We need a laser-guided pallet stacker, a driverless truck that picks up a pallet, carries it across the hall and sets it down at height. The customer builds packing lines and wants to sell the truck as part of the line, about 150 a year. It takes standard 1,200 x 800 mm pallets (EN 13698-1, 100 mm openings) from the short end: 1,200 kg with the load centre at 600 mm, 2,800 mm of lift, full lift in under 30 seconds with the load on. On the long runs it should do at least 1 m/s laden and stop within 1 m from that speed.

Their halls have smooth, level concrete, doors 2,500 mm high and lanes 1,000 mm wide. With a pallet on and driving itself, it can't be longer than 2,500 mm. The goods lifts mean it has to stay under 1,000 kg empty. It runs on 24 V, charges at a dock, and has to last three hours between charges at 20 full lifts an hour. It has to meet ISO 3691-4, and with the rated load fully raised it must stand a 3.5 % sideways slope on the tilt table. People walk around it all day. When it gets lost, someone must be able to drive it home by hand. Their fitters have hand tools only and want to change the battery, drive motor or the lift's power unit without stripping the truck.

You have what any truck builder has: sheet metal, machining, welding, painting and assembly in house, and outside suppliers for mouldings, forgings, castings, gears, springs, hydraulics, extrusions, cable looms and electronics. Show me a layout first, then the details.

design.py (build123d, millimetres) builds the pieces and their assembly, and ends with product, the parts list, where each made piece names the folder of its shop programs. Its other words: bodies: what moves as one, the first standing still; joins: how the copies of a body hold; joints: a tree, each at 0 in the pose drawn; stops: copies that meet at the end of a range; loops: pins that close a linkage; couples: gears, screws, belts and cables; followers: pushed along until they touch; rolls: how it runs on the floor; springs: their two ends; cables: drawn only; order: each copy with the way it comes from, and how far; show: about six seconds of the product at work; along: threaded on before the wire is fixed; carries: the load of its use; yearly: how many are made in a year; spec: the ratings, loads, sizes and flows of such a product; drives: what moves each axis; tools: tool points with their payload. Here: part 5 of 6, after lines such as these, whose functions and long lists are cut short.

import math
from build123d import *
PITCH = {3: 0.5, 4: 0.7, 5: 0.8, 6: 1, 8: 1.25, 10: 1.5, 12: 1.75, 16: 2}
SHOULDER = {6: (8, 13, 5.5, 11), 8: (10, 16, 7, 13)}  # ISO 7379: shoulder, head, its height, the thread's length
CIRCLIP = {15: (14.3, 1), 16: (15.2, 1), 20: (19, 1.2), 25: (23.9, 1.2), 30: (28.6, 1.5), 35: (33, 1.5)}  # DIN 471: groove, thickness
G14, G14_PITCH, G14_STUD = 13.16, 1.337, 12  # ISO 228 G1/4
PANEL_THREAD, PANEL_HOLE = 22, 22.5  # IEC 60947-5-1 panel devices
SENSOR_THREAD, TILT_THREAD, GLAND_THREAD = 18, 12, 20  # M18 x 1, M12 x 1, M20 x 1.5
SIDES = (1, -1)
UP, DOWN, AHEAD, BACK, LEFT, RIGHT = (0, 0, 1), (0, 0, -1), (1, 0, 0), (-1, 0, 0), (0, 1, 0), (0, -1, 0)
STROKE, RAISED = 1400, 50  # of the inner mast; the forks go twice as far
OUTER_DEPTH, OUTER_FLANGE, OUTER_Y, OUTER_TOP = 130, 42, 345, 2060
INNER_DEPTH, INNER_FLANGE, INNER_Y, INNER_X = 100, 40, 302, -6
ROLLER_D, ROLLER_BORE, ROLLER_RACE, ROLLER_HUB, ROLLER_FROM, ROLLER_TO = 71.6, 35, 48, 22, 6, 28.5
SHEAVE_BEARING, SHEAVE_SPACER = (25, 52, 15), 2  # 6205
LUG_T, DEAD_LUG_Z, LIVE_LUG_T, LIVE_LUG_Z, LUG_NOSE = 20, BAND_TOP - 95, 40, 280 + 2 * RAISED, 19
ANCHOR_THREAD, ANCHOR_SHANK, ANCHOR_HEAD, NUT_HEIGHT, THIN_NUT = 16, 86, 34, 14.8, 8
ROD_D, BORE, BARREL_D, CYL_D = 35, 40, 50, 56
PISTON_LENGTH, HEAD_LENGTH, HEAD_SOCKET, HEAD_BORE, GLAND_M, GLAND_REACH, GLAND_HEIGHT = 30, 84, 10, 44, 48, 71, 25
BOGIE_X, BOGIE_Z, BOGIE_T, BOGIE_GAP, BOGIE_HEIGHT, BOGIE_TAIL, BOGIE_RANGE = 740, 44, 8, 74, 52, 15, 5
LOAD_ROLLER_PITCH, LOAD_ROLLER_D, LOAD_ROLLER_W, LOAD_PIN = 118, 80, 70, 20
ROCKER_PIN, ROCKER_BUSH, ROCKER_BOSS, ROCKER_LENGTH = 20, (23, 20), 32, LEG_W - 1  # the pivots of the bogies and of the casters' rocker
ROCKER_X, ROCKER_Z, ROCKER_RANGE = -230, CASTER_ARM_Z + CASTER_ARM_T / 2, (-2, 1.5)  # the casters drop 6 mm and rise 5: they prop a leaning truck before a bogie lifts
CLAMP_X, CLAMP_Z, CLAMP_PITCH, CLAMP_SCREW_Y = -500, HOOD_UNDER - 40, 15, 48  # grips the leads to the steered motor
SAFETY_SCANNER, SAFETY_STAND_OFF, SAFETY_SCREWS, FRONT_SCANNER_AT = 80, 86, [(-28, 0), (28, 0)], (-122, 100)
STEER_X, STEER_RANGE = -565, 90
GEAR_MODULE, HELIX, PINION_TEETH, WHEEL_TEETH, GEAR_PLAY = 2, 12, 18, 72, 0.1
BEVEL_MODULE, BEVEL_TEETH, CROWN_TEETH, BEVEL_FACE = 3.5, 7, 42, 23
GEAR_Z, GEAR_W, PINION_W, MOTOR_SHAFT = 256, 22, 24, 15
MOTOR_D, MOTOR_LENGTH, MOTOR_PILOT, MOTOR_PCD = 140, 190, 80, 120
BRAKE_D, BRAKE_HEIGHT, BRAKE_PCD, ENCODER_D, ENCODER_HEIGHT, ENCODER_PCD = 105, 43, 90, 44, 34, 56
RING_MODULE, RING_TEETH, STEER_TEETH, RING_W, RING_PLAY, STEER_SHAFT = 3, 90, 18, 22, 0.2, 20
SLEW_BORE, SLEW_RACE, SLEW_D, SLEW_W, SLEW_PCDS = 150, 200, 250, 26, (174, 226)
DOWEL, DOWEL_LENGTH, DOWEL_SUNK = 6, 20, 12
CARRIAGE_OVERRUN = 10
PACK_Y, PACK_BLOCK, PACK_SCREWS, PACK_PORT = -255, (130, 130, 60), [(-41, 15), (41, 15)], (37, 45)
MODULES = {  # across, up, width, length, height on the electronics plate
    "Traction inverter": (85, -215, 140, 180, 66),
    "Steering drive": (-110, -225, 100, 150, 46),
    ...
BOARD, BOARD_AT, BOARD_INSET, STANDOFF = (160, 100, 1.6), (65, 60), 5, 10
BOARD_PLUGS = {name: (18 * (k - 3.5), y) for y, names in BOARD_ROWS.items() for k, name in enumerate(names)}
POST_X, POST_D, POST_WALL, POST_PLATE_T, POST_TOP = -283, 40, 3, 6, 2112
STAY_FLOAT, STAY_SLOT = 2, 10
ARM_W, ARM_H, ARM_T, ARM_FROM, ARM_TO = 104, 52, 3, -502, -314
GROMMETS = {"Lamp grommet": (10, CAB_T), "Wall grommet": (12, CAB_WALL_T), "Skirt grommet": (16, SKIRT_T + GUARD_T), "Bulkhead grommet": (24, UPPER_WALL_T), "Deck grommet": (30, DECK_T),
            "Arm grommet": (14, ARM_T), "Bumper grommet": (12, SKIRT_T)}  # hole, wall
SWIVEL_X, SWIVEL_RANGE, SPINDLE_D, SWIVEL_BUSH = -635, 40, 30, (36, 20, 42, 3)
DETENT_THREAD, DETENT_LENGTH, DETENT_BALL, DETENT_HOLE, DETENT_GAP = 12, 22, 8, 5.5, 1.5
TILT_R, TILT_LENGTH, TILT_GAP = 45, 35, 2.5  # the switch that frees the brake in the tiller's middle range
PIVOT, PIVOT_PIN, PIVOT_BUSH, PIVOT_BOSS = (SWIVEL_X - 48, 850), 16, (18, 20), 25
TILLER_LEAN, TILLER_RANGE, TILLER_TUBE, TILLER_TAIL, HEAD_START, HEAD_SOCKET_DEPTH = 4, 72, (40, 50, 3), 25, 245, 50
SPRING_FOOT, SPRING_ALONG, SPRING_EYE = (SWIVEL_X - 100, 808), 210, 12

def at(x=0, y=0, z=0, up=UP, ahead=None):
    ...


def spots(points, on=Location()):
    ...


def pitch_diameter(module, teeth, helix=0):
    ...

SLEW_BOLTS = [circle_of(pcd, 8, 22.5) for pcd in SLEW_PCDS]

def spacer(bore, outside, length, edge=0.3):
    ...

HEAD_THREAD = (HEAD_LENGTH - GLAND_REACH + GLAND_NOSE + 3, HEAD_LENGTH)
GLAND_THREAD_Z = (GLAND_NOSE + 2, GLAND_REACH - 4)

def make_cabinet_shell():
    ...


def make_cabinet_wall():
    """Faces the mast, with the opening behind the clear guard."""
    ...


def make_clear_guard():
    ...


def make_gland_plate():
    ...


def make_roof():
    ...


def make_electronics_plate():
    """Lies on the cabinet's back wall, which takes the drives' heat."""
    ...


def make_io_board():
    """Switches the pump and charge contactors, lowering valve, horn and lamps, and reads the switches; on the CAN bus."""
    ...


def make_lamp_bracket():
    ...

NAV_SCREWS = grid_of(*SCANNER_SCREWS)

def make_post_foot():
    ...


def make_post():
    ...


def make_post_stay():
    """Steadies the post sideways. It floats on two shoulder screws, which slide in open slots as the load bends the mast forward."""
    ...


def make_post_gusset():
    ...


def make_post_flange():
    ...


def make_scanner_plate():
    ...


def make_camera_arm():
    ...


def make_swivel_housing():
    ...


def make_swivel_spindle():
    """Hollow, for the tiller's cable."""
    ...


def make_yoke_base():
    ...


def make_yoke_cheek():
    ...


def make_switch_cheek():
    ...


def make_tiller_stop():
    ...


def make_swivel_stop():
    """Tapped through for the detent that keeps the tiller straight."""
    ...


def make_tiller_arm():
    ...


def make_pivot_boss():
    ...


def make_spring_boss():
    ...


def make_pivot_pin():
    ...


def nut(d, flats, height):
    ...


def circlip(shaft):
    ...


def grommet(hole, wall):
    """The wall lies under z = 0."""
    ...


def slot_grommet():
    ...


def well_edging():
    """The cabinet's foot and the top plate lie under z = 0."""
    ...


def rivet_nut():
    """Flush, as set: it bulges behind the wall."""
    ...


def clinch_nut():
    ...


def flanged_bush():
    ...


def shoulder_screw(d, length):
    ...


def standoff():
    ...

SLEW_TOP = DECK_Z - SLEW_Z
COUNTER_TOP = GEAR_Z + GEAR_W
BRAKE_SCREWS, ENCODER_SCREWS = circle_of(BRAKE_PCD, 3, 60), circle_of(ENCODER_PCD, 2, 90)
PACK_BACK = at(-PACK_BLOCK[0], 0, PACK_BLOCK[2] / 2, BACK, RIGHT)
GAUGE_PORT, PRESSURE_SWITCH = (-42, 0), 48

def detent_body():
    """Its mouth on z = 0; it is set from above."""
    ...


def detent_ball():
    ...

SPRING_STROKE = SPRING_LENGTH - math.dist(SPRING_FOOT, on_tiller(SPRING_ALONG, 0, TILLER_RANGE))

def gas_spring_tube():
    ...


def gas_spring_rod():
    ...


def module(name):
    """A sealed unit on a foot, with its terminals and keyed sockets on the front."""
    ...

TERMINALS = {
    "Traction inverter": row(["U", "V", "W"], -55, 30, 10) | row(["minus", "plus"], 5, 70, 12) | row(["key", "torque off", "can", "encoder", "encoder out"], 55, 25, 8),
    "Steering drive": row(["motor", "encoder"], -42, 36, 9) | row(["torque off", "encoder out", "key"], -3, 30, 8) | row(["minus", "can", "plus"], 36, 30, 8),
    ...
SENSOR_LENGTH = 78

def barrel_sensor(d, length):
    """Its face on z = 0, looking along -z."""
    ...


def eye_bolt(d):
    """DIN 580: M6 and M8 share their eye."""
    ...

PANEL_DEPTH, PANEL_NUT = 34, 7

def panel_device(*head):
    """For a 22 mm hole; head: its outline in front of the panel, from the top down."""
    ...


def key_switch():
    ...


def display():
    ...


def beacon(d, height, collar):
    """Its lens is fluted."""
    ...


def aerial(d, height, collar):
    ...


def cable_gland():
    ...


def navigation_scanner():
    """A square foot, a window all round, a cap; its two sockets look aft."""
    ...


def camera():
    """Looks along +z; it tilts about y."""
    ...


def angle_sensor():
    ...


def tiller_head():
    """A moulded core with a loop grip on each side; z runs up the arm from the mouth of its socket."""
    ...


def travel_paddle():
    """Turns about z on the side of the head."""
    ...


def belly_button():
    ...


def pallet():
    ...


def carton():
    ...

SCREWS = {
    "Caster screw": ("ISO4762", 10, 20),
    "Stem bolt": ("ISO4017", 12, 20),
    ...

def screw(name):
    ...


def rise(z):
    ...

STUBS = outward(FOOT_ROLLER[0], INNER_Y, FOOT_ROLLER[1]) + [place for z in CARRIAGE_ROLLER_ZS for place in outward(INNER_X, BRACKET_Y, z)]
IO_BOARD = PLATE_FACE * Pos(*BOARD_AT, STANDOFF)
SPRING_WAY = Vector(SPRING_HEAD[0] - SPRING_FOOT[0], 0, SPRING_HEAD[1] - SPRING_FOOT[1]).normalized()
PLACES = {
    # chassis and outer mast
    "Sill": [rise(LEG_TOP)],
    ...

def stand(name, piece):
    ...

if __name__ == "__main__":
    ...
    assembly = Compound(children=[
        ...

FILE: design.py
        *stand("Cabinet shell", make_cabinet_shell()),  # Cabinet shell
        *stand("Cabinet wall", make_cabinet_wall()),  # Cabinet wall
        *stand("Gland plate", make_gland_plate()),  # Gland plate
        *stand("Clinch nut", clinch_nut()),  # Clinch nut
        *stand("Cabinet screw", screw("Cabinet screw")),  # Cabinet screw
        *stand("Roof", make_roof()),  # Roof
        *stand("Roof screw", screw("Roof screw")),  # Roof screw
        *stand("Clear guard", make_clear_guard()),  # Clear guard
        *stand("Clear guard screw", screw("Clear guard screw")),  # Clear guard screw
        *stand("Electronics plate", make_electronics_plate()),  # Electronics plate
        *stand("Plate screw", screw("Plate screw")),  # Plate screw
        *stand("Traction inverter", module("Traction inverter")),  # Traction inverter
        *stand("Steering drive", module("Steering drive")),  # Steering drive
        *stand("Main contactor", module("Main contactor")),  # Main contactor
        *stand("Pump contactor", module("Pump contactor")),  # Pump contactor
        *stand("Charge contactor", module("Charge contactor")),  # Charge contactor
        *stand("Fuse holder", module("Fuse holder")),  # Fuse holder
        *stand("Converter", module("Converter")),  # Converter
        *stand("Safety controller", module("Safety controller")),  # Safety controller
        *stand("Computer", module("Computer")),  # Computer
        *stand("Network switch", module("Network switch")),  # Network switch
        *stand("Module screw", screw("Module screw")),  # Module screw
        *stand("Standoff", standoff()),  # Standoff
        *stand("IO board", make_io_board()),  # IO board
        *stand("Board screw", screw("Board screw")),  # Board screw
        *stand("Stop button", panel_device((40, 36, 5), (40, 24), (20, 22), (20, 12), (30, 12, 1), (30, 0))),  # Stop button
        *stand("Key switch", key_switch()),  # Key switch
        *stand("Reset button", panel_device((22, 13, 1), (22, 11), (29, 11, 1), (29, 0))),  # Reset button
        *stand("Display", display()),  # Display
        *stand("Horn", panel_device((42, 14, 2), (42, 0))),  # Horn
        *stand("Lamp bracket", make_lamp_bracket()),  # Lamp bracket
        *stand("Lamp screw", screw("Lamp screw")),  # Lamp screw
        *stand("Lamp", beacon(56, 70, 18)),  # Lamp
        *stand("Aerial", aerial(58, 62, 10)),  # Aerial
        *stand("Panel nut", nut(PANEL_THREAD, 27, PANEL_NUT)),  # Panel nut
        *stand("Cable gland", cable_gland()),  # Cable gland
        *stand("Eye bolt", eye_bolt(8)),  # Eye bolt
        *stand("Post foot", make_post_foot()),  # Post foot
        *stand("Post", make_post()),  # Post
        *stand("Post stay", make_post_stay()),  # Post stay
        *stand("Post gusset", make_post_gusset()),  # Post gusset
        *stand("Post flange", make_post_flange()),  # Post flange
        *stand("Post screw", screw("Post screw")),  # Post screw
        *stand("Stay screw", shoulder_screw(6, POST_PLATE_T + 2 * STAY_FLOAT)),  # Stay screw
        *stand("Scanner plate", make_scanner_plate()),  # Scanner plate
        *stand("Scanner plate screw", screw("Scanner plate screw")),  # Scanner plate screw
        *stand("Navigation scanner", navigation_scanner()),  # Navigation scanner
        *stand("Scanner screw", screw("Scanner screw")),  # Scanner screw
        *stand("Camera arm", make_camera_arm()),  # Camera arm
        *stand("Arm screw", screw("Arm screw")),  # Arm screw
        *stand("Camera", camera()),  # Camera
        *stand("Camera screw", screw("Camera screw")),  # Camera screw
        *stand("Swivel housing", make_swivel_housing()),  # Swivel housing
        *stand("Housing screw", screw("Housing screw")),  # Housing screw
        *stand("Swivel stop screw", screw("Swivel stop screw")),  # Swivel stop screw
        *stand("Swivel bush", flanged_bush()),  # Swivel bush
        *stand("Swivel spindle", make_swivel_spindle()),  # Swivel spindle
        *stand("Spindle clip", circlip(SPINDLE_D)),  # Spindle clip
        *stand("Angle sensor", angle_sensor()),  # Angle sensor
        *stand("Angle sensor screw", screw("Angle sensor screw")),  # Angle sensor screw
        *stand("Yoke base", make_yoke_base()),  # Yoke base
        *stand("Yoke cheek", make_yoke_cheek()),  # Yoke cheek
        *stand("Switch cheek", make_switch_cheek()),  # Switch cheek
        *stand("Tiller stop", make_tiller_stop()),  # Tiller stop
        *stand("Swivel stop", make_swivel_stop()),  # Swivel stop
        *stand("Detent body", detent_body()),  # Detent body
        *stand("Detent ball", detent_ball()),  # Detent ball
        *stand("Tilt switch", barrel_sensor(TILT_THREAD, TILT_LENGTH)),  # Tilt switch
        *stand("Tilt switch nut", nut(TILT_THREAD, 17, 4)),  # Tilt switch nut
        *stand("Tiller arm", make_tiller_arm()),  # Tiller arm
        *stand("Rivet nut", rivet_nut()),  # Rivet nut
        *stand("Pivot boss", make_pivot_boss()),  # Pivot boss
        *stand("Pivot bush", spacer(PIVOT_PIN + 0.04, PIVOT_BUSH[0] + 0.03, PIVOT_BUSH[1], 0.2)),  # Pivot bush
        *stand("Pivot pin", make_pivot_pin()),  # Pivot pin
        *stand("Pivot clip", circlip(PIVOT_PIN)),  # Pivot clip
        *stand("Spring boss", make_spring_boss()),  # Spring boss
        *stand("Gas spring rod", gas_spring_rod()),  # Gas spring rod
        *stand("Gas spring tube", gas_spring_tube()),  # Gas spring tube
        *stand("Shoulder screw", shoulder_screw(8, SPRING_EYE)),  # Shoulder screw
        *stand("Tiller head", tiller_head()),  # Tiller head
        *stand("Travel paddle", travel_paddle()),  # Travel paddle
        *stand("Belly button", belly_button()),  # Belly button
        *stand("Head screw", screw("Head screw")),  # Head screw
        *stand("Sensor nut", nut(SENSOR_THREAD, 24, 4)),  # Sensor nut
        *stand("Lamp grommet", grommet(*GROMMETS["Lamp grommet"])),  # Lamp grommet
        *stand("Wall grommet", grommet(*GROMMETS["Wall grommet"])),  # Wall grommet
        *stand("Slot grommet", slot_grommet()),  # Slot grommet
        *stand("Skirt grommet", grommet(*GROMMETS["Skirt grommet"])),  # Skirt grommet
        *stand("Bulkhead grommet", grommet(*GROMMETS["Bulkhead grommet"])),  # Bulkhead grommet
        *stand("Deck grommet", grommet(*GROMMETS["Deck grommet"])),  # Deck grommet
        *stand("Bumper grommet", grommet(*GROMMETS["Bumper grommet"])),  # Bumper grommet
        *stand("Well edging", well_edging()),  # Well edging
        *stand("Arm grommet", grommet(*GROMMETS["Arm grommet"])),  # Arm grommet
        *stand("Pallet", pallet()),  # Pallet
        *stand("Carton", carton()),  # Carton
    ])


# ================================================================ pieces
YELLOW, OCHRE, BLACK, ZINC, STEEL, DARK = "#f2b705 paint", "#b8650f paint", "black paint", "zinc steel", "steel", "dark grey paint"
S235, S355, DC01, C45, CRMO, CASE_STEEL, IRON = "mild steel S235", "structural steel S355", "steel DC01", "steel C45", "alloy steel 42CrMo4", "case-hardening steel 16MnCr5", "ductile iron"
MADE = {
    (S355, YELLOW): ["Leg", "Leg cheek", "Left outer rail", "Right outer rail", "Deck", "Spring stem", "Mast anchor lug", "Cylinder collar", "Left inner rail", "Right inner rail", "Rail lip", "Rail skid",
                     "Top tie", "Tie web", "Lower tie", "Sheave cheek", "Rod pad", "Foot roller stub"],
    (S355, OCHRE): ["Carriage face", "Roller bracket", "Fork heel", "Fork", "Upper bar", "Lower bar", "Carriage top", "Carriage anchor lug", "Roller stub"],
    (S235, OCHRE): ["Fork nose", "Fork conduit", "Cable tab"],
    (S355, BLACK): ["Sill", "Lower bulkhead", "Cross tube", "Leg gusset", "Rocker lug", "Bogie plate", "Rocker boss", "Caster arm", "Rocker tube", "Swivel spindle", "Yoke base", "Swivel stop"],
    (S355, DARK): ["Cylinder foot", "Cylinder barrel", "Cylinder head", "Case lid", "Case cover"],
    (S235, YELLOW): ["Skirt", "Steering stop", "Pillar", "Mast band", "Band tab", "Top plate", "Cabinet foot", "Gland plate", "Lamp bracket", "Post foot", "Post", "Post stay", "Post gusset", "Post flange",
                     "Camera arm", "Scanner guard", "Bumper carrier", "Carrier stay"],
    (S235, BLACK): ["Upper bulkhead", "Cable guide", "Wire bracket", "Swivel housing", "Yoke cheek", "Switch cheek", "Tiller stop", "Tiller arm", "Pivot boss", "Spring boss"],
    (S235, ZINC): ["Foot washer", "Shaft washer", "Stem washer", "Sheave spacer"],
    (S235, STEEL): ["Bearing retainer", "Cone spacer", "Cup spacer"],
    (DC01, YELLOW): ["Hood", "Cabinet shell", "Cabinet wall", "Roof", "Service panel"],
    (DC01, ZINC): ["Caster shim", "Top pin shim", "Pad shim"],
    (CRMO, ZINC): ["Load roller pin", "Rocker pin", "Top roller pin", "Sheave pin", "Pivot pin", "Sheave"],
    (CRMO, STEEL): ["Wheel shaft", "Ring gear"],
    (CASE_STEEL, STEEL): ["Motor pinion", "Helical wheel", "Steering pinion"],
    ("hardened shaft steel", "chrome"): ["Rod"],
    ("spring steel", BLACK): ["Caster spring"],
    ("acetal (POM)", "white plastic"): ["Battery slide"],
    (IRON, DARK): ["Gear case"],
    ("cast iron", "blackened steel"): ["Gland"],
    ("phosphor bronze", "bronze"): ["Piston", "Wear pad"],
    ("aluminium 5052-H32", "aluminium"): ["Electronics plate", "Scanner plate"],
    ("PC", "clear"): ["Clear guard"],
    ("FR4", "green plastic"): ["IO board"],
}
SHARED = {name: "end_washer" for name in ("Foot washer", "Shaft washer", "Stem washer")}


def thread(male, d, start, way, length, pitch=None):
    return {"male": male, "d": d, "pitch": pitch or PITCH[d], "from": list(start), "to": list(Vector(*start) + Vector(*way) * length)}


def taps(d, depth, points, on, pitch=None):
    return [thread(False, d, tuple(place.position), tuple(-Plane(place).z_dir), depth, pitch) for place in spots(points, on)]


def stud(d, length, pitch=None, z=0):
    return [thread(True, d, (0, 0, z), DOWN, length, pitch)]


def bought(name, finish, grams=None, threads=None, **more):
    return {"bought": name, "finish": finish} | ({"grams": grams} if grams else {}) | ({"threads": threads} if threads else {}) | more


def clip(shaft):
    return bought(f"circlip DIN 471 {shaft} x {CIRCLIP[shaft][1]}", "blackened steel", material="spring steel", flexible=True)


PANEL_STUD, PORT_STUD = stud(PANEL_THREAD, PANEL_DEPTH, 1.5), stud(G14, G14_STUD, G14_PITCH)
SENSOR_STUD = stud(SENSOR_THREAD, SENSOR_LENGTH - 10, 1, SENSOR_LENGTH - 10)
CASTER_UNIT, LOAD_ROLLER_UNIT = "swivel caster 125 x 50, polyurethane, 500 kg", "load roller 80 x 70, polyurethane, on two sealed ball bearings 6204"
GUIDE_ROLLER_UNIT, WHEEL_UNIT = "sealed mast guide roller bearing 35 x 71.6", "drive wheel 230 x 75, polyurethane on iron"
BEVEL_UNIT, SLEWING_UNIT = "spiral bevel reducer set 7:42, module 3.5, lapped", "sealed four-point slewing ball bearing 150 x 250, with dowel holes"
TRACTION_UNIT, STEERING_UNIT = "three-phase traction motor 24 V 1.5 kW 3000 rpm", "brushless steering motor 24 V 400 W 3000 rpm with absolute safety encoder and 40:1 planetary reducer, long shaft, dowel flange"
BRAKE_UNIT, ENCODER_UNIT = "spring-applied brake size 08, 24 V 25 W 12 Nm", "hollow-shaft safety encoder with clamping ring, two channels, 1024 lines"
BATTERY_UNIT, HEAD_UNIT = "lithium iron phosphate battery 24 V 180 Ah with protection board, thermistor and 160 A plug", "tiller head with travel paddles, buttons and belly switch, CAN, IP65"
SPRING_UNIT, DETENT_UNIT = "gas spring 8/19, 400 N, with eyes", "spring plunger M12 x 22 with ball, 50 to 80 N, with locking patch"
BOUGHT = {
    "Load roller hub": bought(LOAD_ROLLER_UNIT, STEEL, 250), "Load roller": bought(LOAD_ROLLER_UNIT, "#8a4a1c plastic", 900),
    "Load roller clip": clip(LOAD_PIN), "Rocker clip": clip(ROCKER_PIN), "Motor clip": clip(MOTOR_SHAFT), "Steering clip": clip(STEER_SHAFT), "Roller clip": clip(ROLLER_BORE),
    "Sheave clip": clip(SHEAVE_BEARING[0]), "Spindle clip": clip(SPINDLE_D), "Pivot clip": clip(PIVOT_PIN),
    "Caster plate": bought(CASTER_UNIT, ZINC, 1000), "Caster fork": bought(CASTER_UNIT, ZINC, 1100), "Caster wheel": bought(CASTER_UNIT, "#8a4a1c plastic", 1700),
    "Axle bearing cone": bought("taper roller bearing 30206", STEEL, 140), "Axle bearing cup": bought("taper roller bearing 30206", STEEL, 90),
    "Pinion bearing cone": bought("taper roller bearing 30204", STEEL, 75), "Pinion bearing cup": bought("taper roller bearing 30204", STEEL, 50),
    "Shaft seal": bought("lip seal DIN 3760 45 x 62 x 8", "black rubber", 20, material="rubber NBR"),
    "Sealing cap": bought("sealing end cap 62 x 7", "black rubber", 25),
    "Cover O-ring": bought("ORING 154x2.5", "black rubber", material="rubber NBR"), "Gland O-ring": bought("ORING 40x2.5", "black rubber", material="rubber NBR"),
    "Crown key": bought("parallel key DIN 6885 A 8 x 7 x 50", STEEL), "Gear key": bought("parallel key DIN 6885 A 6 x 6 x 22", STEEL), "Motor key": bought("parallel key DIN 6885 A 5 x 5 x 18", STEEL),
    "Crown wheel": bought(BEVEL_UNIT, STEEL, 2300), "Bevel pinion": bought(BEVEL_UNIT, STEEL, 340, stud(16, 11, 1.5, COUNTER_TOP + 10)),
    "Pinion nut": {"bought": "ISO4035 M16x1.5"}, **{name: {"bought": f"ISO2338 {DOWEL}x{DOWEL_LENGTH}"} for name in ("Lid dowel", "Deck dowel")},
    "Oil plug": bought("screw plug DIN 908 G1/4", ZINC, 15, PORT_STUD), "Level plug": bought("taper plug DIN 906 R1/4", ZINC, 9, stud(G14, 10, G14_PITCH)),
    "Crown shim": bought("shim ring DIN 988 30 x 42 x 0.5", STEEL, 3), "Pinion shim": bought("shim ring DIN 988 20 x 28 x 0.5", STEEL, 1), "Roller shim": bought("shim ring DIN 988 35 x 45 x 1", STEEL, 5),
    "Wheel centre": bought(WHEEL_UNIT, DARK, 5200), "Drive tyre": bought(WHEEL_UNIT, "#8a4a1c plastic", 1450),
    "Traction stator": bought(TRACTION_UNIT, "aluminium", 10500, taps(5, 14, BRAKE_SCREWS, rise(MOTOR_LENGTH))), "Traction rotor": bought(TRACTION_UNIT, STEEL, 4200),
    "Motor screw": bought("motor tie bolt M6 x 200 with hexagon socket, class 8.8", ZINC, 45, stud(6, 24, z=24 - SCREWS["Motor screw"][2])),
    "Brake magnet": bought(BRAKE_UNIT, ZINC, 1450, taps(4, 10, ENCODER_SCREWS, rise(BRAKE_HEIGHT))), "Brake disc": bought(BRAKE_UNIT, DARK, 120),
    "Encoder body": bought(ENCODER_UNIT, "black plastic", 110), "Encoder hub": bought(ENCODER_UNIT, STEEL, 20),
    "Slewing inner ring": bought(SLEWING_UNIT, STEEL, 2500), "Slewing outer ring": bought(SLEWING_UNIT, STEEL, 3400, taps(10, SLEW_W, SLEW_BOLTS[1], rise(SLEW_TOP))),
    "Steering motor": bought(STEERING_UNIT, BLACK, 4000), "Steering output": bought(STEERING_UNIT, STEEL, 520),
    "Home switch": bought("inductive sensor M18 x 1, 24 V, 12 mm", "chrome", 70, SENSOR_STUD), "Fork sensor": bought("photoelectric sensor M18 x 1, 24 V", "black plastic", 40, SENSOR_STUD),
    "Sensor nut": bought("lock nut M18 x 1", "chrome", 6, taps(SENSOR_THREAD, 4, [(0, 0)], rise(4), 1)),
    **{name: bought(f"cable grommet for a {hole} mm hole", "black rubber", hole // 4, material="rubber EPDM") for name, (hole, _) in GROMMETS.items()},
    "Slot grommet": bought("oval cable grommet for a 36 x 16 mm slot", "black rubber", 4, material="rubber EPDM"),
    "Well edging": bought("edge protector for 16 mm of plate, 740 mm", "black rubber", 60, material="rubber EPDM"),
    "Clinch nut": {"bought": "CLINCH M5"}, "Rivet nut": bought("flush rivet nut M6", ZINC, 4, taps(6, 12, [(0, 0)], at()), set=True),
    "Detent body": bought(DETENT_UNIT, "blackened steel", 10, stud(DETENT_THREAD, DETENT_LENGTH, z=DETENT_LENGTH)), "Detent ball": bought(DETENT_UNIT, "chrome", 2),
    "Tilt switch": bought("inductive safety sensor M12 x 1, 24 V, 4 mm", "chrome", 30, stud(TILT_THREAD, TILT_LENGTH - 10, 1, TILT_LENGTH - 10)),
    "Tilt switch nut": bought("lock nut M12 x 1", "chrome", 3, taps(TILT_THREAD, 4, [(0, 0)], rise(4), 1)), "Bleed valve": bought("bleed valve M6 taper, 250 bar", ZINC, 5, stud(6, 6)),
    "Guide ring": bought("split rod guide ring 35 x 38 x 10", "brown plastic", 3, material="PTFE", flexible=True),
    "Rod seal": bought("rod seal 35 x 43 x 7", "blue rubber", 4, material="rubber NBR"), "Wiper": bought("rod wiper 35 x 41 x 4", "black rubber", 2, material="rubber NBR"),
    "Burst valve": bought("hose burst valve G1/4 with swivel elbow, 250 bar", ZINC, 110, PORT_STUD), "Hose tee": bought("swivel tee G1/4, 250 bar", ZINC, 130, PORT_STUD),
    "Port seal": bought("bonded seal G1/4, steel with an NBR lip", ZINC, 3),
    "Slack chain switch": bought("pressure switch G1/4, two contacts that open under 11 bar, proof 300 bar", ZINC, 90, PORT_STUD),
    "Roller hub": bought(GUIDE_ROLLER_UNIT, STEEL, 130), "Guide roller": bought(GUIDE_ROLLER_UNIT, "chrome", 380),
    "Sheave bearing inner ring": {"bought": "BEARING 6205"}, "Sheave bearing outer ring": {"bought": "BEARING 6205"},
    "Chain anchor": bought("anchor bolt M16 for leaf chain LH0846", ZINC, 210, stud(ANCHOR_THREAD, ANCHOR_SHANK, z=20)),
    "Anchor thin nut": {"bought": "ISO4035 M16"}, "Anchor nut": {"bought": "ISO4032 M16"}, "Anchor lock nut": {"bought": "ISO4035 M16"},
    "Wire eye": bought("eye bolt DIN 580 M6", ZINC, 45, stud(6, 13)), "Eye bolt": bought("eye bolt DIN 580 M8", ZINC, 50, stud(8, 13)),
    "Junction box": bought("sensor junction box, IP65", "#7a4a3a plastic", 320),
    "Power pack": bought("hydraulic power pack 24 V 2.2 kW, gear pump 2.5 cc, 4 l tank, check valve, relief valve 180 bar, proportional lowering valve", "aluminium", 16000,
                         taps(10, 18, PACK_SCREWS, at(up=AHEAD)) + taps(G14, 13, [PACK_PORT], at(up=AHEAD), G14_PITCH) + taps(G14, 13, [GAUGE_PORT], PACK_BACK, G14_PITCH)),
    "Battery": bought(BATTERY_UNIT, "#23324a paint", 58000), "Battery plug": bought(BATTERY_UNIT, "red plastic", 300),
    "Draw-wire encoder": bought("draw-wire safety encoder 3 m with extension wire, two channels, 24 V", BLACK, 650), "Limit switch": bought("inductive limit switch 24 V, 4 mm", "#1c2438 plastic", 90),
    "Safety scanner": bought("safety laser scanner 275 degrees, 24 V 4 W", "black plastic", 500, taps(5, 12, SAFETY_SCREWS, at(up=DOWN))),
    "Bumper": bought("safety contact bumper 45 x 48 on aluminium rail, with two corners", "black plastic", 1500), "Charging socket": bought("charging contacts 24 V 80 A", "#1c2438 plastic", 250),
    "Traction inverter": bought("three-phase traction inverter 24 V 250 A with precharge from its key input and two-channel safe torque off, CAN, IP54", "black plastic", 1700), "Steering drive": bought("servo drive 24 V 60 A with precharge from its key input and two-channel safe torque off, CAN, IP54", "#2c4a7a paint", 750),
    "Main contactor": bought("contactor 24 V 250 A with mirror contact", "black plastic", 450), "Pump contactor": bought("contactor 24 V 150 A with mirror contact", "black plastic", 400),
    "Charge contactor": bought("contactor 24 V 100 A", "black plastic", 350), "Lead clamp": bought("two-part cable clamp for five leads, polyamide", "black plastic", 70),
    "Fuse holder": bought("fuse holder with 160 A slow main fuse, 100 A charging fuse, 40 A steering fuse and 15 A control fuse", "black plastic", 300),
    "Converter": bought("isolated DC converter 24 V to 24 V 200 W with fused outputs", "aluminium", 850), "Safety controller": bought("two-channel safety controller with motion monitor and clamped two-pole outputs, 24 V 8 W", "#e8c400 plastic", 800),
    "Computer": bought("vehicle computer with wireless LAN and CAN, 24 V 25 W", "#8c8aa0 paint", 1200), "Network switch": bought("Ethernet switch, 5 ports, 24 V 3 W", "light grey plastic", 250),
    "Standoff": bought("hexagon standoff M3 x 10, male and female", "brass", 2, stud(3, 6) + taps(3, 7, [(0, 0)], rise(STANDOFF))),
    "Stop button": bought("emergency stop button 22 mm, two breaking contacts", "red plastic", 70, PANEL_STUD), "Key switch": bought("key switch 22 mm, two poles", "chrome", 70, PANEL_STUD),
    "Reset button": bought("push button 22 mm", "blue plastic", 40, PANEL_STUD), "Display": bought("touch display 5.7 inch for a 22 mm hole, 24 V 7 W", "black plastic", 600, PANEL_STUD),
    "Horn": bought("panel buzzer 22 mm, 24 V 1 W", "black plastic", 40, PANEL_STUD), "Lamp": bought("amber LED beacon 24 V 3 W", "#e07a00 plastic", 110, PANEL_STUD),
    "Aerial": bought("wireless LAN dome aerial", "grey plastic", 120, PANEL_STUD), "Panel nut": bought("panel nut M22 x 1.5", "black plastic", 5, taps(PANEL_THREAD, PANEL_NUT, [(0, 0)], rise(PANEL_NUT), 1.5)),
    "Cable gland": bought("cable gland M20 x 1.5 with multiple insert", "chrome", 45, stud(GLAND_THREAD, 9, 1.5)),
    "Navigation scanner": bought("navigation laser scanner 360 degrees, 24 V 10 W", "#3a4054 paint", 800, taps(5, 10, NAV_SCREWS, at(up=DOWN))),
    "Camera": bought("3D obstacle camera 24 V 8 W", "black plastic", 600, [t for s in SIDES for t in taps(6, 12, [(0, 0)], at(0, s * (ARM_W / 2 - ARM_T), 0, (0, s, 0)))]),
    "Swivel bush": bought("flanged bronze bush 30 x 36 x 20", "bronze", 55), "Pivot bush": bought("wrapped plain bush 16 x 18 x 20", "bronze", 8), "Rocker bush": bought("wrapped plain bush 20 x 23 x 20", "bronze", 15),
    "Stay screw": bought("shoulder screw ISO 7379 8 x 10, M6", "blackened steel", 11, stud(6, SHOULDER[6][3])), "Angle sensor": bought("contactless hollow-shaft angle sensor, 24 V", "black plastic", 120),
    "Gas spring rod": bought(SPRING_UNIT, "chrome", 60), "Gas spring tube": bought(SPRING_UNIT, BLACK, 130), "Shoulder screw": bought("shoulder screw ISO 7379 10 x 12, M8", "blackened steel", 20, stud(8, SHOULDER[8][3])),
    "Tiller head": bought(HEAD_UNIT, "#1c2030 plastic", 1500), "Travel paddle": bought(HEAD_UNIT, "#1f4a42 plastic", 30), "Belly button": bought(HEAD_UNIT, "red plastic", 30),
    "Pallet": bought("pallet EN 13698-1, 1200 x 800", "pine", 22000, prop=True), "Carton": bought("carton 372 x 370 x 516, empty", "#b9a094 paint", 800, prop=True),
}
PLANNED_THREADS = {"Gland": stud(GLAND_M, GLAND_THREAD_Z[1] - GLAND_THREAD_Z[0], 1.5, GLAND_THREAD_Z[1]), "Cylinder head": taps(GLAND_M, HEAD_THREAD[1] - HEAD_THREAD[0], [(0, 0)], rise(HEAD_LENGTH), 1.5)}
PIECES = {name: {"folder": SHARED.get(name, name.lower().replace(" ", "_")), "material": material, "finish": finish} | ({"threads": PLANNED_THREADS[name]} if name in PLANNED_THREADS else {})
          for (material, finish), names in MADE.items() for name in names}
# The screws and nuts of the drive unit, the steering, the casters, the cylinders and the mast are set with threadlocker.
PIECES |= {name: {"bought": f"{standard} M{d}x{length}"} for name, (standard, d, length) in SCREWS.items()} | BOUGHT

def copies(*names):
    """Every copy of the pieces named; a name with its number stands for itself."""
    return [copy for name in names for copy in ([f"{name}-{k + 1}" for k in range(len(PLACES[name]))] if name in PLACES else [name])]


def nth(name, *numbers):
    return [f"{name}-{k}" for k in numbers]


def place_of(copy):
    name, _, number = copy.rpartition("-")
    return PLACES[name][int(number) - 1]


def axis_of(copy, way=1):
    return [round(way * v, 6) + 0 for v in Plane(place_of(copy)).z_dir]


# ================================================================ what moves
STUB_COUNT = len(STUBS)
INNER_WELDMENT = copies("Left inner rail", "Right inner rail", "Rail lip", "Rail skid", "Top tie", "Tie web", "Lower tie", "Sheave cheek", "Rod pad", "Foot roller stub")
CARRIAGE_WELDMENT = copies("Carriage face", "Roller bracket", "Fork heel", "Fork", "Fork nose", "Fork conduit", "Upper bar", "Lower bar", "Carriage top", "Carriage anchor lug", "Cable tab", "Roller stub")
ANCHOR_PARTS = ("Chain anchor", "Anchor thin nut", "Anchor nut", "Anchor lock nut")
BODIES = {
    "frame": ["Deck-1"],
    "drive unit": copies("Gear case", "Axle bearing cup", "Shaft seal", "Case cover", "Cover O-ring", "Cover screw", "Oil plug", "Port seal-5", "Level plug", "Sealing cap", "Pinion bearing cup", "Cup spacer", "Bearing retainer", "Retainer screw",
                         "Lid dowel", "Case lid", "Lid screw", "Traction stator", "Motor screw", "Brake magnet", "Brake screw", "Encoder body", "Encoder screw", "Ring gear", "Slewing inner ring", "Inner ring screw"),
    "drive wheel": copies("Wheel shaft", "Axle bearing cone", "Crown key", "Crown wheel", "Crown shim", "Shaft washer", "Shaft bolt", "Wheel centre", "Drive tyre", "Wheel bolt"),
    "countershaft": copies("Bevel pinion", "Pinion bearing cone", "Pinion shim", "Cone spacer", "Gear key-1", "Helical wheel", "Pinion nut"),
    "traction rotor": copies("Traction rotor", "Motor key", "Motor pinion", "Motor clip", "Brake disc", "Encoder hub"),
    "steering shaft": copies("Steering output", "Gear key-2", "Steering pinion", "Steering clip"),
    "inner mast": INNER_WELDMENT + copies("Rod", "Piston", "Piston screw", "Rod screw", "Sheave bearing inner ring", "Sheave spacer", "Sheave pin", "Sheave clip", "Cable guide", "Guide screw", "Carriage stop screw")
    + nth("Roller hub", 1, 2) + nth("Roller clip", 1, 2) + nth("Roller shim", 1, 2, 7, 8),
    "carriage": CARRIAGE_WELDMENT + copies("Fork sensor", "Junction box", "Junction screw", "Wire bracket", "Wire bracket screw", "Wire eye", "Pallet", "Carton") + nth("Sensor nut", 2, 3, 4) + nth("Roller hub", 3, 4, 5, 6) + nth("Roller clip", 3, 4, 5, 6)
    + nth("Roller shim", 3, 4, 5, 6, 9, 10, 11, 12) + nth("Cable gland", 4) + [copy for name in ANCHOR_PARTS for copy in nth(name, 3, 4)],
    "yoke": copies("Swivel spindle", "Spindle clip", "Yoke base", "Yoke cheek", "Switch cheek", "Tiller stop", "Swivel stop", "Detent body", "Tilt switch", "Tilt switch nut", "Pivot pin", "Pivot clip", "Shoulder screw-1"),
    "detent ball": ["Detent ball-1"],
    "tiller": copies("Tiller arm", "Pivot boss", "Pivot bush", "Spring boss", "Shoulder screw-2", "Tiller head", "Travel paddle", "Belly button", "Rivet nut", "Head screw", "Arm grommet-2"),
    "spring rod": ["Gas spring rod-1"],
    "spring tube": ["Gas spring tube-1"],
    **{f"guide roller {k}": nth("Guide roller", k) for k in range(1, 9)},
    **{f"sheave {k}": nth("Sheave", k) + nth("Sheave bearing outer ring", 2 * k - 1, 2 * k) for k in (1, 2, 3)},
    "caster rocker": copies("Caster arm", "Rocker tube", "Caster shim", "Caster plate", "Caster screw") + nth("Rocker boss", 3, 4) + nth("Rocker bush", 5, 6, 7, 8),
    **{f"bogie {k}": [copy for name in ("Bogie plate", "Load roller hub", "Load roller pin", "Load roller clip") for copy in nth(name, k, k + 2)] + nth("Rocker boss", k) + nth("Rocker bush", 2 * k - 1, 2 * k)
       for k in (1, 2)},
    **{f"load roller {k}": nth("Load roller", k) for k in (1, 2, 3, 4)},
    **{f"caster fork {k}": nth("Caster fork", k) for k in (1, 2)},
    **{f"caster wheel {k}": nth("Caster wheel", k) for k in (1, 2)},
}


def hinge(name, on, moves, copy, **more):
    """About the z axis of that copy."""
    return {"name": name, "type": "hinge", "on": on, "moves": moves, "at": list(place_of(copy).position), "axis": axis_of(copy), **more}


def idler(name, on, copy):
    return hinge(name, on, name, copy)


LIFT_RANGE = [-RAISED, STROKE - RAISED]
CARRIAGE_RANGE = [-RAISED, STROKE - RAISED + CARRIAGE_OVERRUN]
JOINTS = [
    hinge("steering", "frame", "drive unit", "Ring gear-1", range=[-STEER_RANGE, STEER_RANGE]),
    hinge("steering pinion", "frame", "steering shaft", "Steering pinion-1"),
    hinge("traction", "drive unit", "drive wheel", "Wheel shaft-1"),
    hinge("countershaft", "drive unit", "countershaft", "Helical wheel-1"),
    hinge("traction rotor", "drive unit", "traction rotor", "Motor pinion-1"),
    {"name": "lift", "type": "slide", "on": "frame", "moves": "inner mast", "at": [INNER_X, 0, OUTER_TOP / 2], "axis": UP, "range": LIFT_RANGE},
    {"name": "carriage", "type": "slide", "on": "inner mast", "moves": "carriage", "at": [INNER_X, 0, LIVE_LUG_Z], "axis": UP, "range": CARRIAGE_RANGE},
    # The steering follows the swivel by wire, and is at full lock when that meets its stop. There the upright grips leave the fingers 38 mm to the cabinet.
    hinge("tiller swivel", "frame", "yoke", "Swivel spindle-1", range=[-SWIVEL_RANGE, SWIVEL_RANGE], holds_by=["Detent ball-1", "Top plate-1"]),
    {"name": "detent", "type": "slide", "on": "yoke", "moves": "detent ball", "at": list(place_of("Detent ball-1").position), "axis": UP, "range": [0, 2]},
    {"name": "tiller", "type": "hinge", "on": "yoke", "moves": "tiller", "at": [PIVOT[0], 0, PIVOT[1]], "axis": RIGHT, "range": [0, TILLER_RANGE], "holds_by": ["Gas spring tube-1", "Gas spring rod-1"]},
    hinge("spring foot", "yoke", "spring rod", "Shoulder screw-1"),
    {"name": "spring stroke", "type": "slide", "on": "spring rod", "moves": "spring tube", "at": list(place_of("Gas spring tube-1").position), "axis": list(SPRING_WAY), "range": [-round(SPRING_STROKE + 1), 1]},
    *[idler(f"guide roller {k}", "inner mast" if k < 3 else "carriage" if k <= STUB_COUNT else "frame", f"Guide roller-{k}") for k in range(1, 9)],
    *[idler(f"sheave {k}", "inner mast", f"Sheave-{k}") for k in (1, 2, 3)],
    *[hinge(f"bogie {k}", "frame", f"bogie {k}", f"Rocker boss-{k}", range=[-BOGIE_RANGE, BOGIE_RANGE], holds_by="load") for k in (1, 2)],
    *[idler(f"load roller {k}", f"bogie {2 - k % 2}", f"Load roller-{k}") for k in (1, 2, 3, 4)],
    hinge("caster rocker", "frame", "caster rocker", "Rocker boss-4", range=list(ROCKER_RANGE)),
    *[idler(f"caster fork {k}", "caster rocker", f"Caster fork-{k}") for k in (1, 2)],
    *[idler(f"caster wheel {k}", f"caster fork {k}", f"Caster wheel-{k}") for k in (1, 2)],
]
HELICAL_RATIO, BEVEL_RATIO, STEER_RATIO, PLANETARY = WHEEL_TEETH / PINION_TEETH, CROWN_TEETH / BEVEL_TEETH, RING_TEETH / STEER_TEETH, 40
COUPLES = [
    {"follows": "steering pinion", "drive": "steering", "ratio": -STEER_RATIO, "between": ["Steering pinion-1", "Ring gear-1"]},
    {"follows": "countershaft", "drive": "traction", "ratio": BEVEL_RATIO, "between": ["Bevel pinion-1", "Crown wheel-1"], "unit": True},
    {"follows": "traction rotor", "drive": "countershaft", "ratio": -HELICAL_RATIO, "between": ["Motor pinion-1", "Helical wheel-1"]},
    {"follows": "carriage", "drive": "lift", "ratio": 1, "cable": True},
]
TRACTION_NM, STEERING_NM, MOTOR_RPM, EFFICIENCY, WORKING_BAR, RELIEF_BAR = 4.8, 1.27, 3000, 0.9, 160, 180
ROD_AREA = 2 * math.pi * ROD_D ** 2 / 4
DRIVES = [
    {"joint": "traction", "by": ["Traction stator-1", "Traction rotor-1"], "rated": round(TRACTION_NM * HELICAL_RATIO * BEVEL_RATIO * EFFICIENCY), "peak": round(3 * TRACTION_NM * HELICAL_RATIO * BEVEL_RATIO * EFFICIENCY),
     "speed": 6 * MOTOR_RPM / HELICAL_RATIO / BEVEL_RATIO, "brake": True},
    {"joint": "steering", "by": ["Steering motor-1", "Steering output-1"], "rated": round(STEERING_NM * PLANETARY * STEER_RATIO * EFFICIENCY ** 2), "peak": round(2 * STEERING_NM * PLANETARY * STEER_RATIO * EFFICIENCY ** 2),
     "speed": 6 * MOTOR_RPM / PLANETARY / STEER_RATIO},
    {"joint": "lift", "by": ["Cylinder barrel-1", "Rod-1"], "rated": round(ROD_AREA * WORKING_BAR / 10, -2), "peak": round(ROD_AREA * RELIEF_BAR / 10, -2), "speed": 58, "brake": True},
    # Both cylinders lift, and their "brake" is the oil that the check valve and the burst valves trap
]


# ================================================================ joins
def joined(how, name, *others):
    """Each copy of a piece to each of the others."""
    return [[a, b, how] for a in copies(name) for b in copies(*others)]


def paired(how, these, those):
    """Copy by copy; a shorter list is gone through again."""
    these, those = copies(*these), copies(*those)
    return [[a, those[k % len(those)], how] for k, a in enumerate(these)]


OUTER_RAILS, INNER_RAILS = ["Left outer rail", "Right outer rail"], ["Left inner rail", "Right inner rail"]
JOINS = [  # MIG fillet and plug welds
    *joined("weld", "Sill", "Lower bulkhead", "Leg", "Leg gusset", *OUTER_RAILS), *joined("weld", "Lower bulkhead", "Leg", "Leg gusset", "Skirt", "Rocker lug"), *paired("weld", ["Leg cheek"], ["Leg"]),
    *joined("weld", "Cross tube", "Leg", "Sill"), *joined("weld", "Skirt", "Bumper carrier", "Carrier stay"), *joined("weld", "Bumper carrier", "Carrier stay"),
    *paired("weld", ["Bogie plate"], nth("Rocker boss", 1, 2)), *paired("weld", ["Caster arm"], nth("Rocker boss", 3, 4)), *joined("weld", "Rocker tube", "Caster arm"),
    *joined("weld", "Deck", "Skirt", "Lower bulkhead", "Spring stem", "Steering stop", "Upper bulkhead", "Pillar", *OUTER_RAILS),
    *joined("weld", "Mast band", "Mast anchor lug", "Band tab", *OUTER_RAILS), *paired("weld", ["Cylinder collar"], OUTER_RAILS),
    *joined("weld", "Top tie", "Tie web", "Sheave cheek", *INNER_RAILS), *joined("weld", "Lower tie", *INNER_RAILS),
    *paired("weld", ["Rail lip", "Rail skid", "Rod pad", "Foot roller stub", *nth("Sheave cheek", 1, 4)], INNER_RAILS), *paired("weld", ["Rod pad"], nth("Sheave cheek", 1, 4)),
    *joined("weld", "Carriage face", "Roller bracket", "Fork heel", "Fork", "Carriage top"), *joined("weld", "Roller bracket", "Upper bar", "Lower bar", "Carriage top"), *joined("weld", "Upper bar", "Cable tab"),
    *paired("weld", ["Fork heel", "Fork nose", "Fork conduit"], ["Fork"]), *paired("weld", ["Carriage anchor lug", "Roller stub"], ["Roller bracket"]), *joined("weld", "Lower bar", *nth("Fork heel", 3, 4)),
    *paired("weld", ["Cylinder foot", "Cylinder head"], ["Cylinder barrel"]),
    *joined("weld", "Cabinet shell", "Cabinet foot", "Cabinet wall", "Gland plate"), *joined("weld", "Cabinet wall", "Cabinet foot", "Gland plate"),
    *joined("weld", "Post", "Post foot", "Post stay", "Post gusset", "Post flange"), *joined("weld", "Post stay", "Post gusset"),
    *joined("weld", "Yoke base", "Swivel spindle", "Yoke cheek", "Switch cheek", "Swivel stop"), *joined("weld", "Tiller stop", "Yoke cheek", "Switch cheek"), *joined("weld", "Tiller arm", "Pivot boss", "Spring boss"),
    # bearings, bushes and seals in their seats
    *paired("press", ["Axle bearing cup-1", "Shaft seal", *nth("Lid dowel", 1, 2)], ["Gear case"]), *paired("press", nth("Lid dowel", 3, 4), ["Case lid", "Ring gear"]), *joined("press", "Deck", "Deck dowel"),
    *paired("press", ["Rocker bush"], nth("Rocker boss", 1, 1, 2, 2, 3, 3, 4, 4)), *paired("press", ["Axle bearing cup-2", "Sealing cap"], ["Case cover"]), *joined("press", "Wheel shaft", "Axle bearing cone"),
    *joined("crimp", "Tiller arm", "Rivet nut"),
    *paired("press", nth("Clinch nut", *range(1, 9)), ["Cabinet shell"]), *paired("press", copies("Clinch nut")[8:], ["Cabinet wall"]),
    *joined("press", "Traction rotor", "Brake disc"),  # the disc slides on a splined hub, which is keyed to the shaft
    *joined("press", "Traction rotor", "Encoder hub"),  # it slips on, and its own clamping ring grips the shaft
    *joined("press", "Battery", "Battery plug"),  # its contacts' springs hold it, and it pulls out by hand
    *joined("press", "Tiller head", "Travel paddle"),  # they rock in the head as sold
    *paired("press", ["Sheave bearing outer ring"], nth("Sheave", 1, 1, 2, 2, 3, 3)), *joined("press", "Swivel housing", "Swivel bush"), *joined("press", "Pivot boss", "Pivot bush"),
    *paired("snap", ["Load roller clip", "Rocker clip", "Motor clip", "Steering clip", "Roller clip", "Sheave clip", "Spindle clip", "Pivot clip"],
            ["Load roller pin", "Rocker pin", "Traction rotor", "Steering output", "Foot roller stub", "Roller stub", "Sheave pin", "Swivel spindle", "Pivot pin"]),
    *joined("rests", "Pallet", "Fork"), *joined("rests", "Carton", "Pallet"),
]


# ================================================================ order of assembly
def put(way, travel, *names):
    return [{"put": copies(*names), "from": list(way), "travel": travel}]


def singly(way, travel, *names):
    return [step for copy in copies(*names) for step in put(way, travel, copy)]


def first(*names):
    return [{"put": copies(*names)}]


def axially(travel, *names):
    """Each copy comes along its own z axis; a negative travel brings it from below. Copies that lie alike share a step."""
    steps = []
    for name in names:
        ways = {}
        for copy in copies(name):
            ways.setdefault(tuple(axis_of(copy, math.copysign(1, travel))), []).append(copy)
        steps += [step for way, alike in ways.items() for step in put(way, abs(travel), *alike)]
    return steps


def screws(*names):
    return [step for name in names for step in axially(SCREWS[name.rpartition("-")[0] if name not in SCREWS else name][2] + 5, name)]


def inward(travel, *names):
    """Each copy comes from its own side of the truck."""
    return [step for copy in copies(*names) for step in put(LEFT if place_of(copy).position.Y > 0 else RIGHT, travel, copy)]


def group(name, *steps):
    return [{"group": name, "steps": [step for some in steps for step in some]}]


def path(name, *moves):
    return [{"put": [name], "path": [list(move) for move in moves]}]


def guide_roller(k):
    """Shims before and behind it set the side play."""
    return axially(30, f"Roller shim-{k}") + put(axis_of(f"Guide roller-{k}"), 40, f"Roller hub-{k}", f"Guide roller-{k}") + axially(12, f"Roller shim-{k + STUB_COUNT}", f"Roller clip-{k}")


def rocker_pins(*numbers):
    return axially(150, *nth("Rocker pin", *numbers)) + axially(10, *nth("Rocker clip", *numbers))


def bogie(k):
    rollers = (k, k + 2)
    return [
        *group(f"bogie set {k}", first(f"Rocker boss-{k}"), put(axis_of(f"Rocker boss-{k}"), 30, f"Bogie plate-{k}"), put(axis_of(f"Rocker boss-{k}", -1), 30, f"Bogie plate-{k + 2}"),
               axially(25, *nth("Rocker bush", 2 * k - 1, 2 * k)), *[put(UP, 90, f"Load roller hub-{n}", f"Load roller-{n}") for n in rollers],
               axially(105, *nth("Load roller pin", *rollers)), axially(10, *nth("Load roller clip", *rollers))),
        *put(AHEAD, 170, f"@bogie set {k}"), *rocker_pins(k),
    ]


def sealed(name, k, fitting):
    """A fitting with its port's seal on the stud."""
    return group(name, first(fitting), axially(-15, f"Port seal-{k}"))


def anchors(*numbers):
    return [step for k in numbers for step in group(f"anchor {k}", first(f"Chain anchor-{k}"), axially(-90, f"Anchor thin nut-{k}")) + put(UP, 80, f"@anchor {k}")
            + [move for name in ("Anchor nut", "Anchor lock nut") for move in path(f"{name}-{k}", (0, 0, -50), (0, (-1) ** k * 60, 0) if k < 3 else (-60, 0, 0))]]


def cylinder(k):
    return [
        *group(f"barrel {k}", first(f"Cylinder barrel-{k}"), put(DOWN, 20, f"Cylinder foot-{k}"), put(UP, 20, f"Cylinder head-{k}")),
        *group(f"rod {k}", first(f"Rod-{k}"), put(DOWN, 20, f"Piston-{k}"), screws(f"Piston screw-{k}")),
        *group(f"gland {k}", first(f"Gland-{k}"), put(DOWN, 20, f"Gland O-ring-{k}"), singly(UP, 60, f"Guide ring-{k}", f"Rod seal-{k}", f"Wiper-{k}")),
        *group(f"cylinder {k}", first(f"@barrel {k}"), put(UP, 1500, f"@rod {k}"), put(UP, 420, f"@gland {k}")),
        *put(UP, 1750, f"@cylinder {k}"), *axially(12, f"Bleed valve-{k}"),
    ]


def sheave(k):
    rings = lambda n: (f"Sheave bearing inner ring-{n}", f"Sheave bearing outer ring-{n}")
    way, other = axis_of(f"Sheave-{k}"), axis_of(f"Sheave-{k}", -1)
    return [
        *group(f"sheave set {k}", first(f"Sheave-{k}"), put(way, 25, *rings(2 * k - 1)), put(other, 25, f"Sheave spacer-{3 * k - 2}"), put(other, 25, *rings(2 * k)),
               put(way, 10, f"Sheave spacer-{3 * k - 1}"), put(other, 10, f"Sheave spacer-{3 * k}")),
        *put(BACK, 130, f"@sheave set {k}"), *axially(75, f"Sheave pin-{k}"), *axially(8, f"Sheave clip-{k}"),
    ]


PINION_LEAD = round(math.pi * pitch_diameter(GEAR_MODULE, PINION_TEETH, HELIX) / math.tan(math.radians(HELIX)))  # it winds into mesh
ORDER = [
    # the chassis is welded and coated
    *first("Sill"), *put(BACK, 30, "Lower bulkhead"), *group("leg frame", first("Cross tube"), inward(30, "Leg")), *put(DOWN, 70, "@leg frame"),
    *put(UP, 270, "Leg gusset"), *put(UP, 70, "Leg cheek"), *put(AHEAD, 30, *OUTER_RAILS),
    *put(BACK, 70, "Rocker lug"), *put(BACK, 260, "Skirt"), *put(BACK, 60, "Carrier stay"), *put(BACK, 220, "Bumper carrier"), *put(BACK, 260, "Deck"), *put(DOWN, 370, "Steering stop", "Spring stem"),
    *put(UP, 30, "Upper bulkhead", "Pillar"), *put(BACK, 30, "Mast band", "Cylinder collar"), *put(UP, 110, "Mast anchor lug"), *put(DOWN, 20, "Band tab"),
    # rollers and casters
    *bogie(1), *bogie(2),
    *group("rocker", first("Rocker tube"), put(DOWN, 20, "Caster arm"), put(AHEAD, 40, *nth("Rocker boss", 3, 4)), axially(25, *nth("Rocker bush", 5, 6, 7, 8)), put(DOWN, 20, *nth("Caster shim", 2, 4)),
           put(DOWN, 20, *nth("Caster shim", 1, 3)), *[put(DOWN, 20, f"Caster plate-{k}", f"Caster fork-{k}", f"Caster wheel-{k}") for k in (1, 2)], screws("Caster screw")),
    *put(DOWN, 360, "Caster spring"), *put(DOWN, 230, "@rocker"), *rocker_pins(3, 4), *put(DOWN, 20, "Stem washer"), *screws("Stem bolt"),
    # scanners and bumper
    *axially(20, "Bumper grommet", "Scanner guard"), *screws("Guard screw"), *axially(20, "Skirt grommet", "Deck grommet", "Bulkhead grommet"),
    *[step for k in (1, 2) for step in put(axis_of(f"Scanner guard-{k}"), 110, f"Safety scanner-{k}")], *put(UP, 20, "Safety scanner-3"), *screws("Safety scanner screw", "Front scanner screw"),
    *put(BACK, 160, "Bumper"), *screws("Bumper screw"),
    # the drive unit; cup and seal are pressed into the open nose, and a sleeve backs the cone from the chamber while the shaft goes in
    *group("pinion set", first("Bevel pinion"), put(UP, 100, "Pinion shim-1"), put(UP, 100, "Pinion bearing cone-1", "Pinion bearing cup-1"), singly(UP, 85, "Cone spacer", "Pinion shim-2", "Cup spacer"), put(UP, 70, "Pinion bearing cone-2", "Pinion bearing cup-2"),
           put(AHEAD, 10, "Gear key-1")),
    *group("cover", first("Case cover"), put(RIGHT, 15, "Cover O-ring"), axially(15, "Port seal-5", "Oil plug"), put(LEFT, 45, "Axle bearing cup-2")),
    *group("ring", first("Ring gear"), put(DOWN, 20, "Lid dowel-4")),
    *group("drive", first("Gear case"), singly(RIGHT, 35, "Axle bearing cup-1", "Axle bearing cone-1", "Shaft seal"), put(UP, 140, "@pinion set"), put(UP, 50, "Bearing retainer"), screws("Retainer screw"),
           put(UP, 50, "Helical wheel"), put(UP, 20, "Pinion nut"), put(RIGHT, 130, "Wheel shaft"), put(LEFT, 100, "Crown shim-1"), path("Crown key-1", (10, 0, 0), (0, 80, 0)), put(LEFT, 100, "Crown wheel"),
           put(LEFT, 30, "Crown shim-2"), put(LEFT, 30, "@cover"), screws("Cover screw"), put(LEFT, 45, "Axle bearing cone-2"), put(LEFT, 30, "Shaft washer"), screws("Shaft bolt"), put(LEFT, 15, "Sealing cap"),
           put(RIGHT, 150, "Wheel centre", "Drive tyre"), screws("Wheel bolt"), put(UP, 20, *nth("Lid dowel", 1, 2)), put(UP, 20, "Case lid"), screws("Lid screw"), put(UP, 20, "Lid dowel-3"),
           put(UP, 20, "@ring"), put(UP, 20, "Slewing inner ring", "Slewing outer ring"), screws("Inner ring screw"), axially(15, "Level plug")),
    *put(UP, 30, "Deck dowel"), *put(DOWN, 370, "@drive"), *screws("Outer ring screw"),
    *group("motor", first("Traction stator", "Traction rotor"), put(UP, 70, "Brake magnet", "Brake disc"), screws("Brake screw"), put(UP, 30, "Encoder body", "Encoder hub"), screws("Encoder screw"),
           put(AHEAD, 10, "Motor key"), put(DOWN, 35, "Motor pinion"), axially(8, "Motor clip")),
    {"put": ["@motor"], "path": [[0, 0, 30], [0, 0, 100]], "lead": PINION_LEAD, "at": [STEER_X, 0, GEAR_Z]}, *screws("Motor screw"),
    *group("steering unit", first("Steering motor", "Steering output"), put(LEFT, 10, "Gear key-2"), put(DOWN, 35, "Steering pinion"), axially(8, "Steering clip")),
    *put(UP, 80, "@steering unit"), *screws("Steering screw"), *axially(60, "Home switch", "Sensor nut-1"),
    # hydraulics
    *group("pack", first("Power pack"), axially(15, "Port seal-4", "Slack chain switch")), *put(RIGHT, 260, "@pack"),
    *[step for k in (1, 2) for step in path(f"Pack screw-{k}", (30, 0, 0), (0, 100, 0), (300, 0, 0))], *axially(25, "Port seal-3", "Hose tee"),
    *put(UP, 20, "Draw-wire encoder"), *screws("Draw-wire screw"),
    *cylinder(1), *cylinder(2), *put(DOWN, 10, "Foot washer"), *screws("Foot bolt"),
    *[step for k in (1, 2) for step in sealed(f"valve {k}", k, f"Burst valve-{k}") + path(f"@valve {k}", (-14, 0, 0), (0, 0, 300), (0, (-1) ** k * 200, 0), (400, 0, 0))],
    # the mast
    *group("inner mast weldment", first("Top tie"), put(DOWN, 30, "Sheave cheek"), put(DOWN, 80, "Tie web"), put(DOWN, 30, "Rod pad"), put(AHEAD, 30, *INNER_RAILS), put(BACK, 30, "Lower tie"),
           inward(30, "Rail lip", "Rail skid"), axially(20, "Foot roller stub")),
    *group("carriage weldment", first("Carriage face"), put(BACK, 30, "Roller bracket"), put(DOWN, 30, "Fork"), put(DOWN, 60, "Fork nose", "Fork conduit"), put(BACK, 500, "Fork heel"), put(BACK, 140, "Lower bar"), put(BACK, 90, "Upper bar"),
           put(UP, 30, "Carriage top"), put(BACK, 30, "Carriage anchor lug", "Cable tab"), axially(35, "Roller stub")),
    *group("fork carriage", first("@carriage weldment"), *[guide_roller(k) for k in (3, 4, 5, 6)], axially(30, "Fork sensor"), axially(65, *nth("Sensor nut", 2, 3, 4)), axially(70, "Junction box"), screws("Junction screw"), anchors(3, 4)),
    *group("mast", first("@inner mast weldment"), guide_roller(1), guide_roller(2), put(UP, 2000, "@fork carriage"), screws("Carriage stop screw"),
           put(DOWN, 20, "Wire bracket"), screws("Wire bracket screw"), axially(15, "Wire eye")),
    *put(UP, 2000, "@mast"), *screws("Rod screw"), *singly(UP, 120, "Pad shim", "Wear pad"), *screws("Pad screw"),
    *[step for k in (7, 8) for step in put(UP, 130, f"Roller hub-{k}", f"Guide roller-{k}")], *axially(45, "Top pin shim", "Top roller pin"), *screws("Top pin screw"),
    *anchors(1, 2), *sheave(1), *sheave(2), *sheave(3), *put(DOWN, 30, "Cable guide"), *screws("Guide screw"), *axially(50, "Limit switch"), *screws("Switch screw"), *axially(15, "Cable gland-3"), *path("Cable gland-4", (0, 0, 145), (160, 0, 0)),
    # the tiller on the top plate
    *group("yoke weldment", first("Yoke base"), put(DOWN, 30, "Swivel spindle", "Swivel stop"), put(UP, 20, "Yoke cheek", "Switch cheek"), put(LEFT, 90, "Tiller stop")),
    *group("arm", first("Tiller arm"), put(LEFT, 70, "Pivot boss"), put(LEFT, 20, "Spring boss"), axially(25, "Pivot bush", "Arm grommet-2", "Rivet nut"), put(axis_of("Tiller head-1"), 60, "Tiller head", "Travel paddle", "Belly button"), screws("Head screw")),
    *group("top", first("Top plate"), put(UP, 50, "Swivel housing"), screws("Housing screw", "Swivel stop screw"), axially(25, "Swivel bush"), put(UP, 110, "@yoke weldment"), axially(25, "Spindle clip", "Angle sensor"),
           screws("Angle sensor screw"), put(UP, 50, "Detent body", "Detent ball"), axially(20, "Tilt switch"), axially(35, "Tilt switch nut"), put(UP, 15, "Charging socket"), put(DOWN, 15, "Lead clamp"), screws("Socket screw", "Clamp screw")),
    *put(UP, 80, "@top"), *screws("Top plate screw"),
    # the cabinet
    *group("electronics", first("Electronics plate"), axially(20, *MODULES, "Standoff"), screws("Module screw"), axially(10, "IO board"), screws("Board screw")),
    *group("shell", first("Cabinet shell"), axially(10, *copies("Clinch nut")[:8])), *group("wall", first("Cabinet wall"), axially(10, *copies("Clinch nut")[8:])),
    *group("cabinet weldment", first("Cabinet foot"), put(UP, 20, "@shell"), put(AHEAD, 20, "@wall"), put(UP, 20, "Gland plate")),
    *group("cabinet", first("@cabinet weldment"), path("@electronics", (5, 0, 0), (0, 0, 910)), screws("Plate screw"), axially(45, "Stop button", "Key switch", "Reset button", "Display", "Horn", "Lamp bracket", "Lamp grommet", "Wall grommet", "Slot grommet"), screws("Lamp screw"),
           axially(45, "Lamp", "Aerial", *nth("Cable gland", 1, 2), "Eye bolt"), axially(36, *nth("Panel nut", 1, 2, 3, 4, 5, 6, 7)),
           *[path(nut, (0, 0, -36), (-90, 0, 0), (0, 0, 80)) for nut in nth("Panel nut", 10, 11)], axially(70, *nth("Panel nut", 8, 9)), axially(20, "Clear guard"), screws("Clear guard screw")),
    *path("@cabinet", (0, 0, 10), (-40, 0, 0)), *screws("Cabinet screw"), *axially(25, "Well edging"),
    *group("post weldment", first("Post"), put(DOWN, 260, "Post stay"), put(AHEAD, 20, "Post gusset"), put(DOWN, 20, "Post foot"), put(UP, 20, "Post flange")),
    *group("scanner", first("Scanner plate"), put(UP, 20, "Navigation scanner"), screws("Scanner screw")),
    *group("scanner post", first("@post weldment"), put(BACK, 70, "Camera arm"), screws("Arm screw"), axially(60, "Camera", "Arm grommet-1"), screws("Camera screw")),
    *put(UP, 20, "@scanner post"), *screws("Post screw"), *axially(30, "Stay screw"), *put(UP, 20, "@scanner"), *screws("Scanner plate screw"), *put(UP, 40, "Roof"), *screws("Roof screw"),
    *put(axis_of("Tiller arm-1"), 90, "@arm"), *axially(90, "Pivot pin"), *axially(10, "Pivot clip"), *put(LEFT, 30, "Gas spring rod", "Gas spring tube"), *axially(25, "Shoulder screw"),
    # the battery slides in from the left; like the traction motor and the power pack, it is changed with only the hood off
    *put(LEFT, 530, "Battery slide"), *screws("Slide screw"), *put(LEFT, 560, "Battery", "Battery plug"), *screws("Battery screw"),
    *put(BACK, 640, "Hood"), *screws("Hood screw"), *axially(20, "Service panel"), *screws("Service panel screw"),
    *put(AHEAD, 1200, "Pallet"), *put(UP, 30, "Carton"),
]


# ================================================================ chains, hoses and wiring
RED, BLUE, ORANGE, GREY, PALE, RUBBER = "red plastic", "blue plastic", "orange plastic", "grey plastic", "#ece4dc plastic", "black rubber"
LANE_X, WELL_TOP, WELL_UNDER = -385, 860, CLAMP_Z  # in the cabinet, wires run in front of the modules


def on(body, *points):
    return [(body, p) for p in points]


def cable(d, finish, *corners, radius=None):
    """Straight runs through the corners, with bends of four diameters; a corner without a body lies on the frame."""
    corners = [c if isinstance(c[0], str) else ("frame", c) for c in corners]
    points = [Vector(*p) for _, p in corners]
    runs = [b - a for a, b in zip(points, points[1:])]
    through = [(corners[0][0], points[0], runs[0])]
    for k, (before, after) in enumerate(zip(runs, runs[1:]), 1):
        reach = min((radius or 4 * d) * math.tan(math.radians(before.get_angle(after)) / 2), before.length * (0.95 if k == 1 else 0.49), after.length * (0.95 if k == len(runs) - 1 else 0.49))
        through += [(corners[k][0], points[k] - before.normalized() * reach, before)] * (reach > 1) + [(corners[k][0], points[k] + after.normalized() * reach, after)]
    through.append((corners[-1][0], points[-1], runs[-1]))
    return {"d": d, "finish": finish, "through": [[body, [round(v, 1) for v in p], [round(v, 3) for v in way.normalized()]] for body, p, way in through]}


def point(frame, x=0, y=0, z=0):
    return tuple((frame * Pos(x, y, z)).position)


def terminal(module, name, lane=0):
    """A module's terminal, and the corner in front of it."""
    if module == "IO board":
        p = point(IO_BOARD, *BOARD_PLUGS[name], BOARD[2])
    else:
        p = point(PLACES[module][0], *TERMINALS[module][name][:2], MODULES[module][4])
    return [p, (LANE_X + lane, *p[1:])]


def link(d, finish, a, b, lane=0):
    return cable(d, finish, *terminal(*a, lane), *terminal(*b, lane)[::-1])
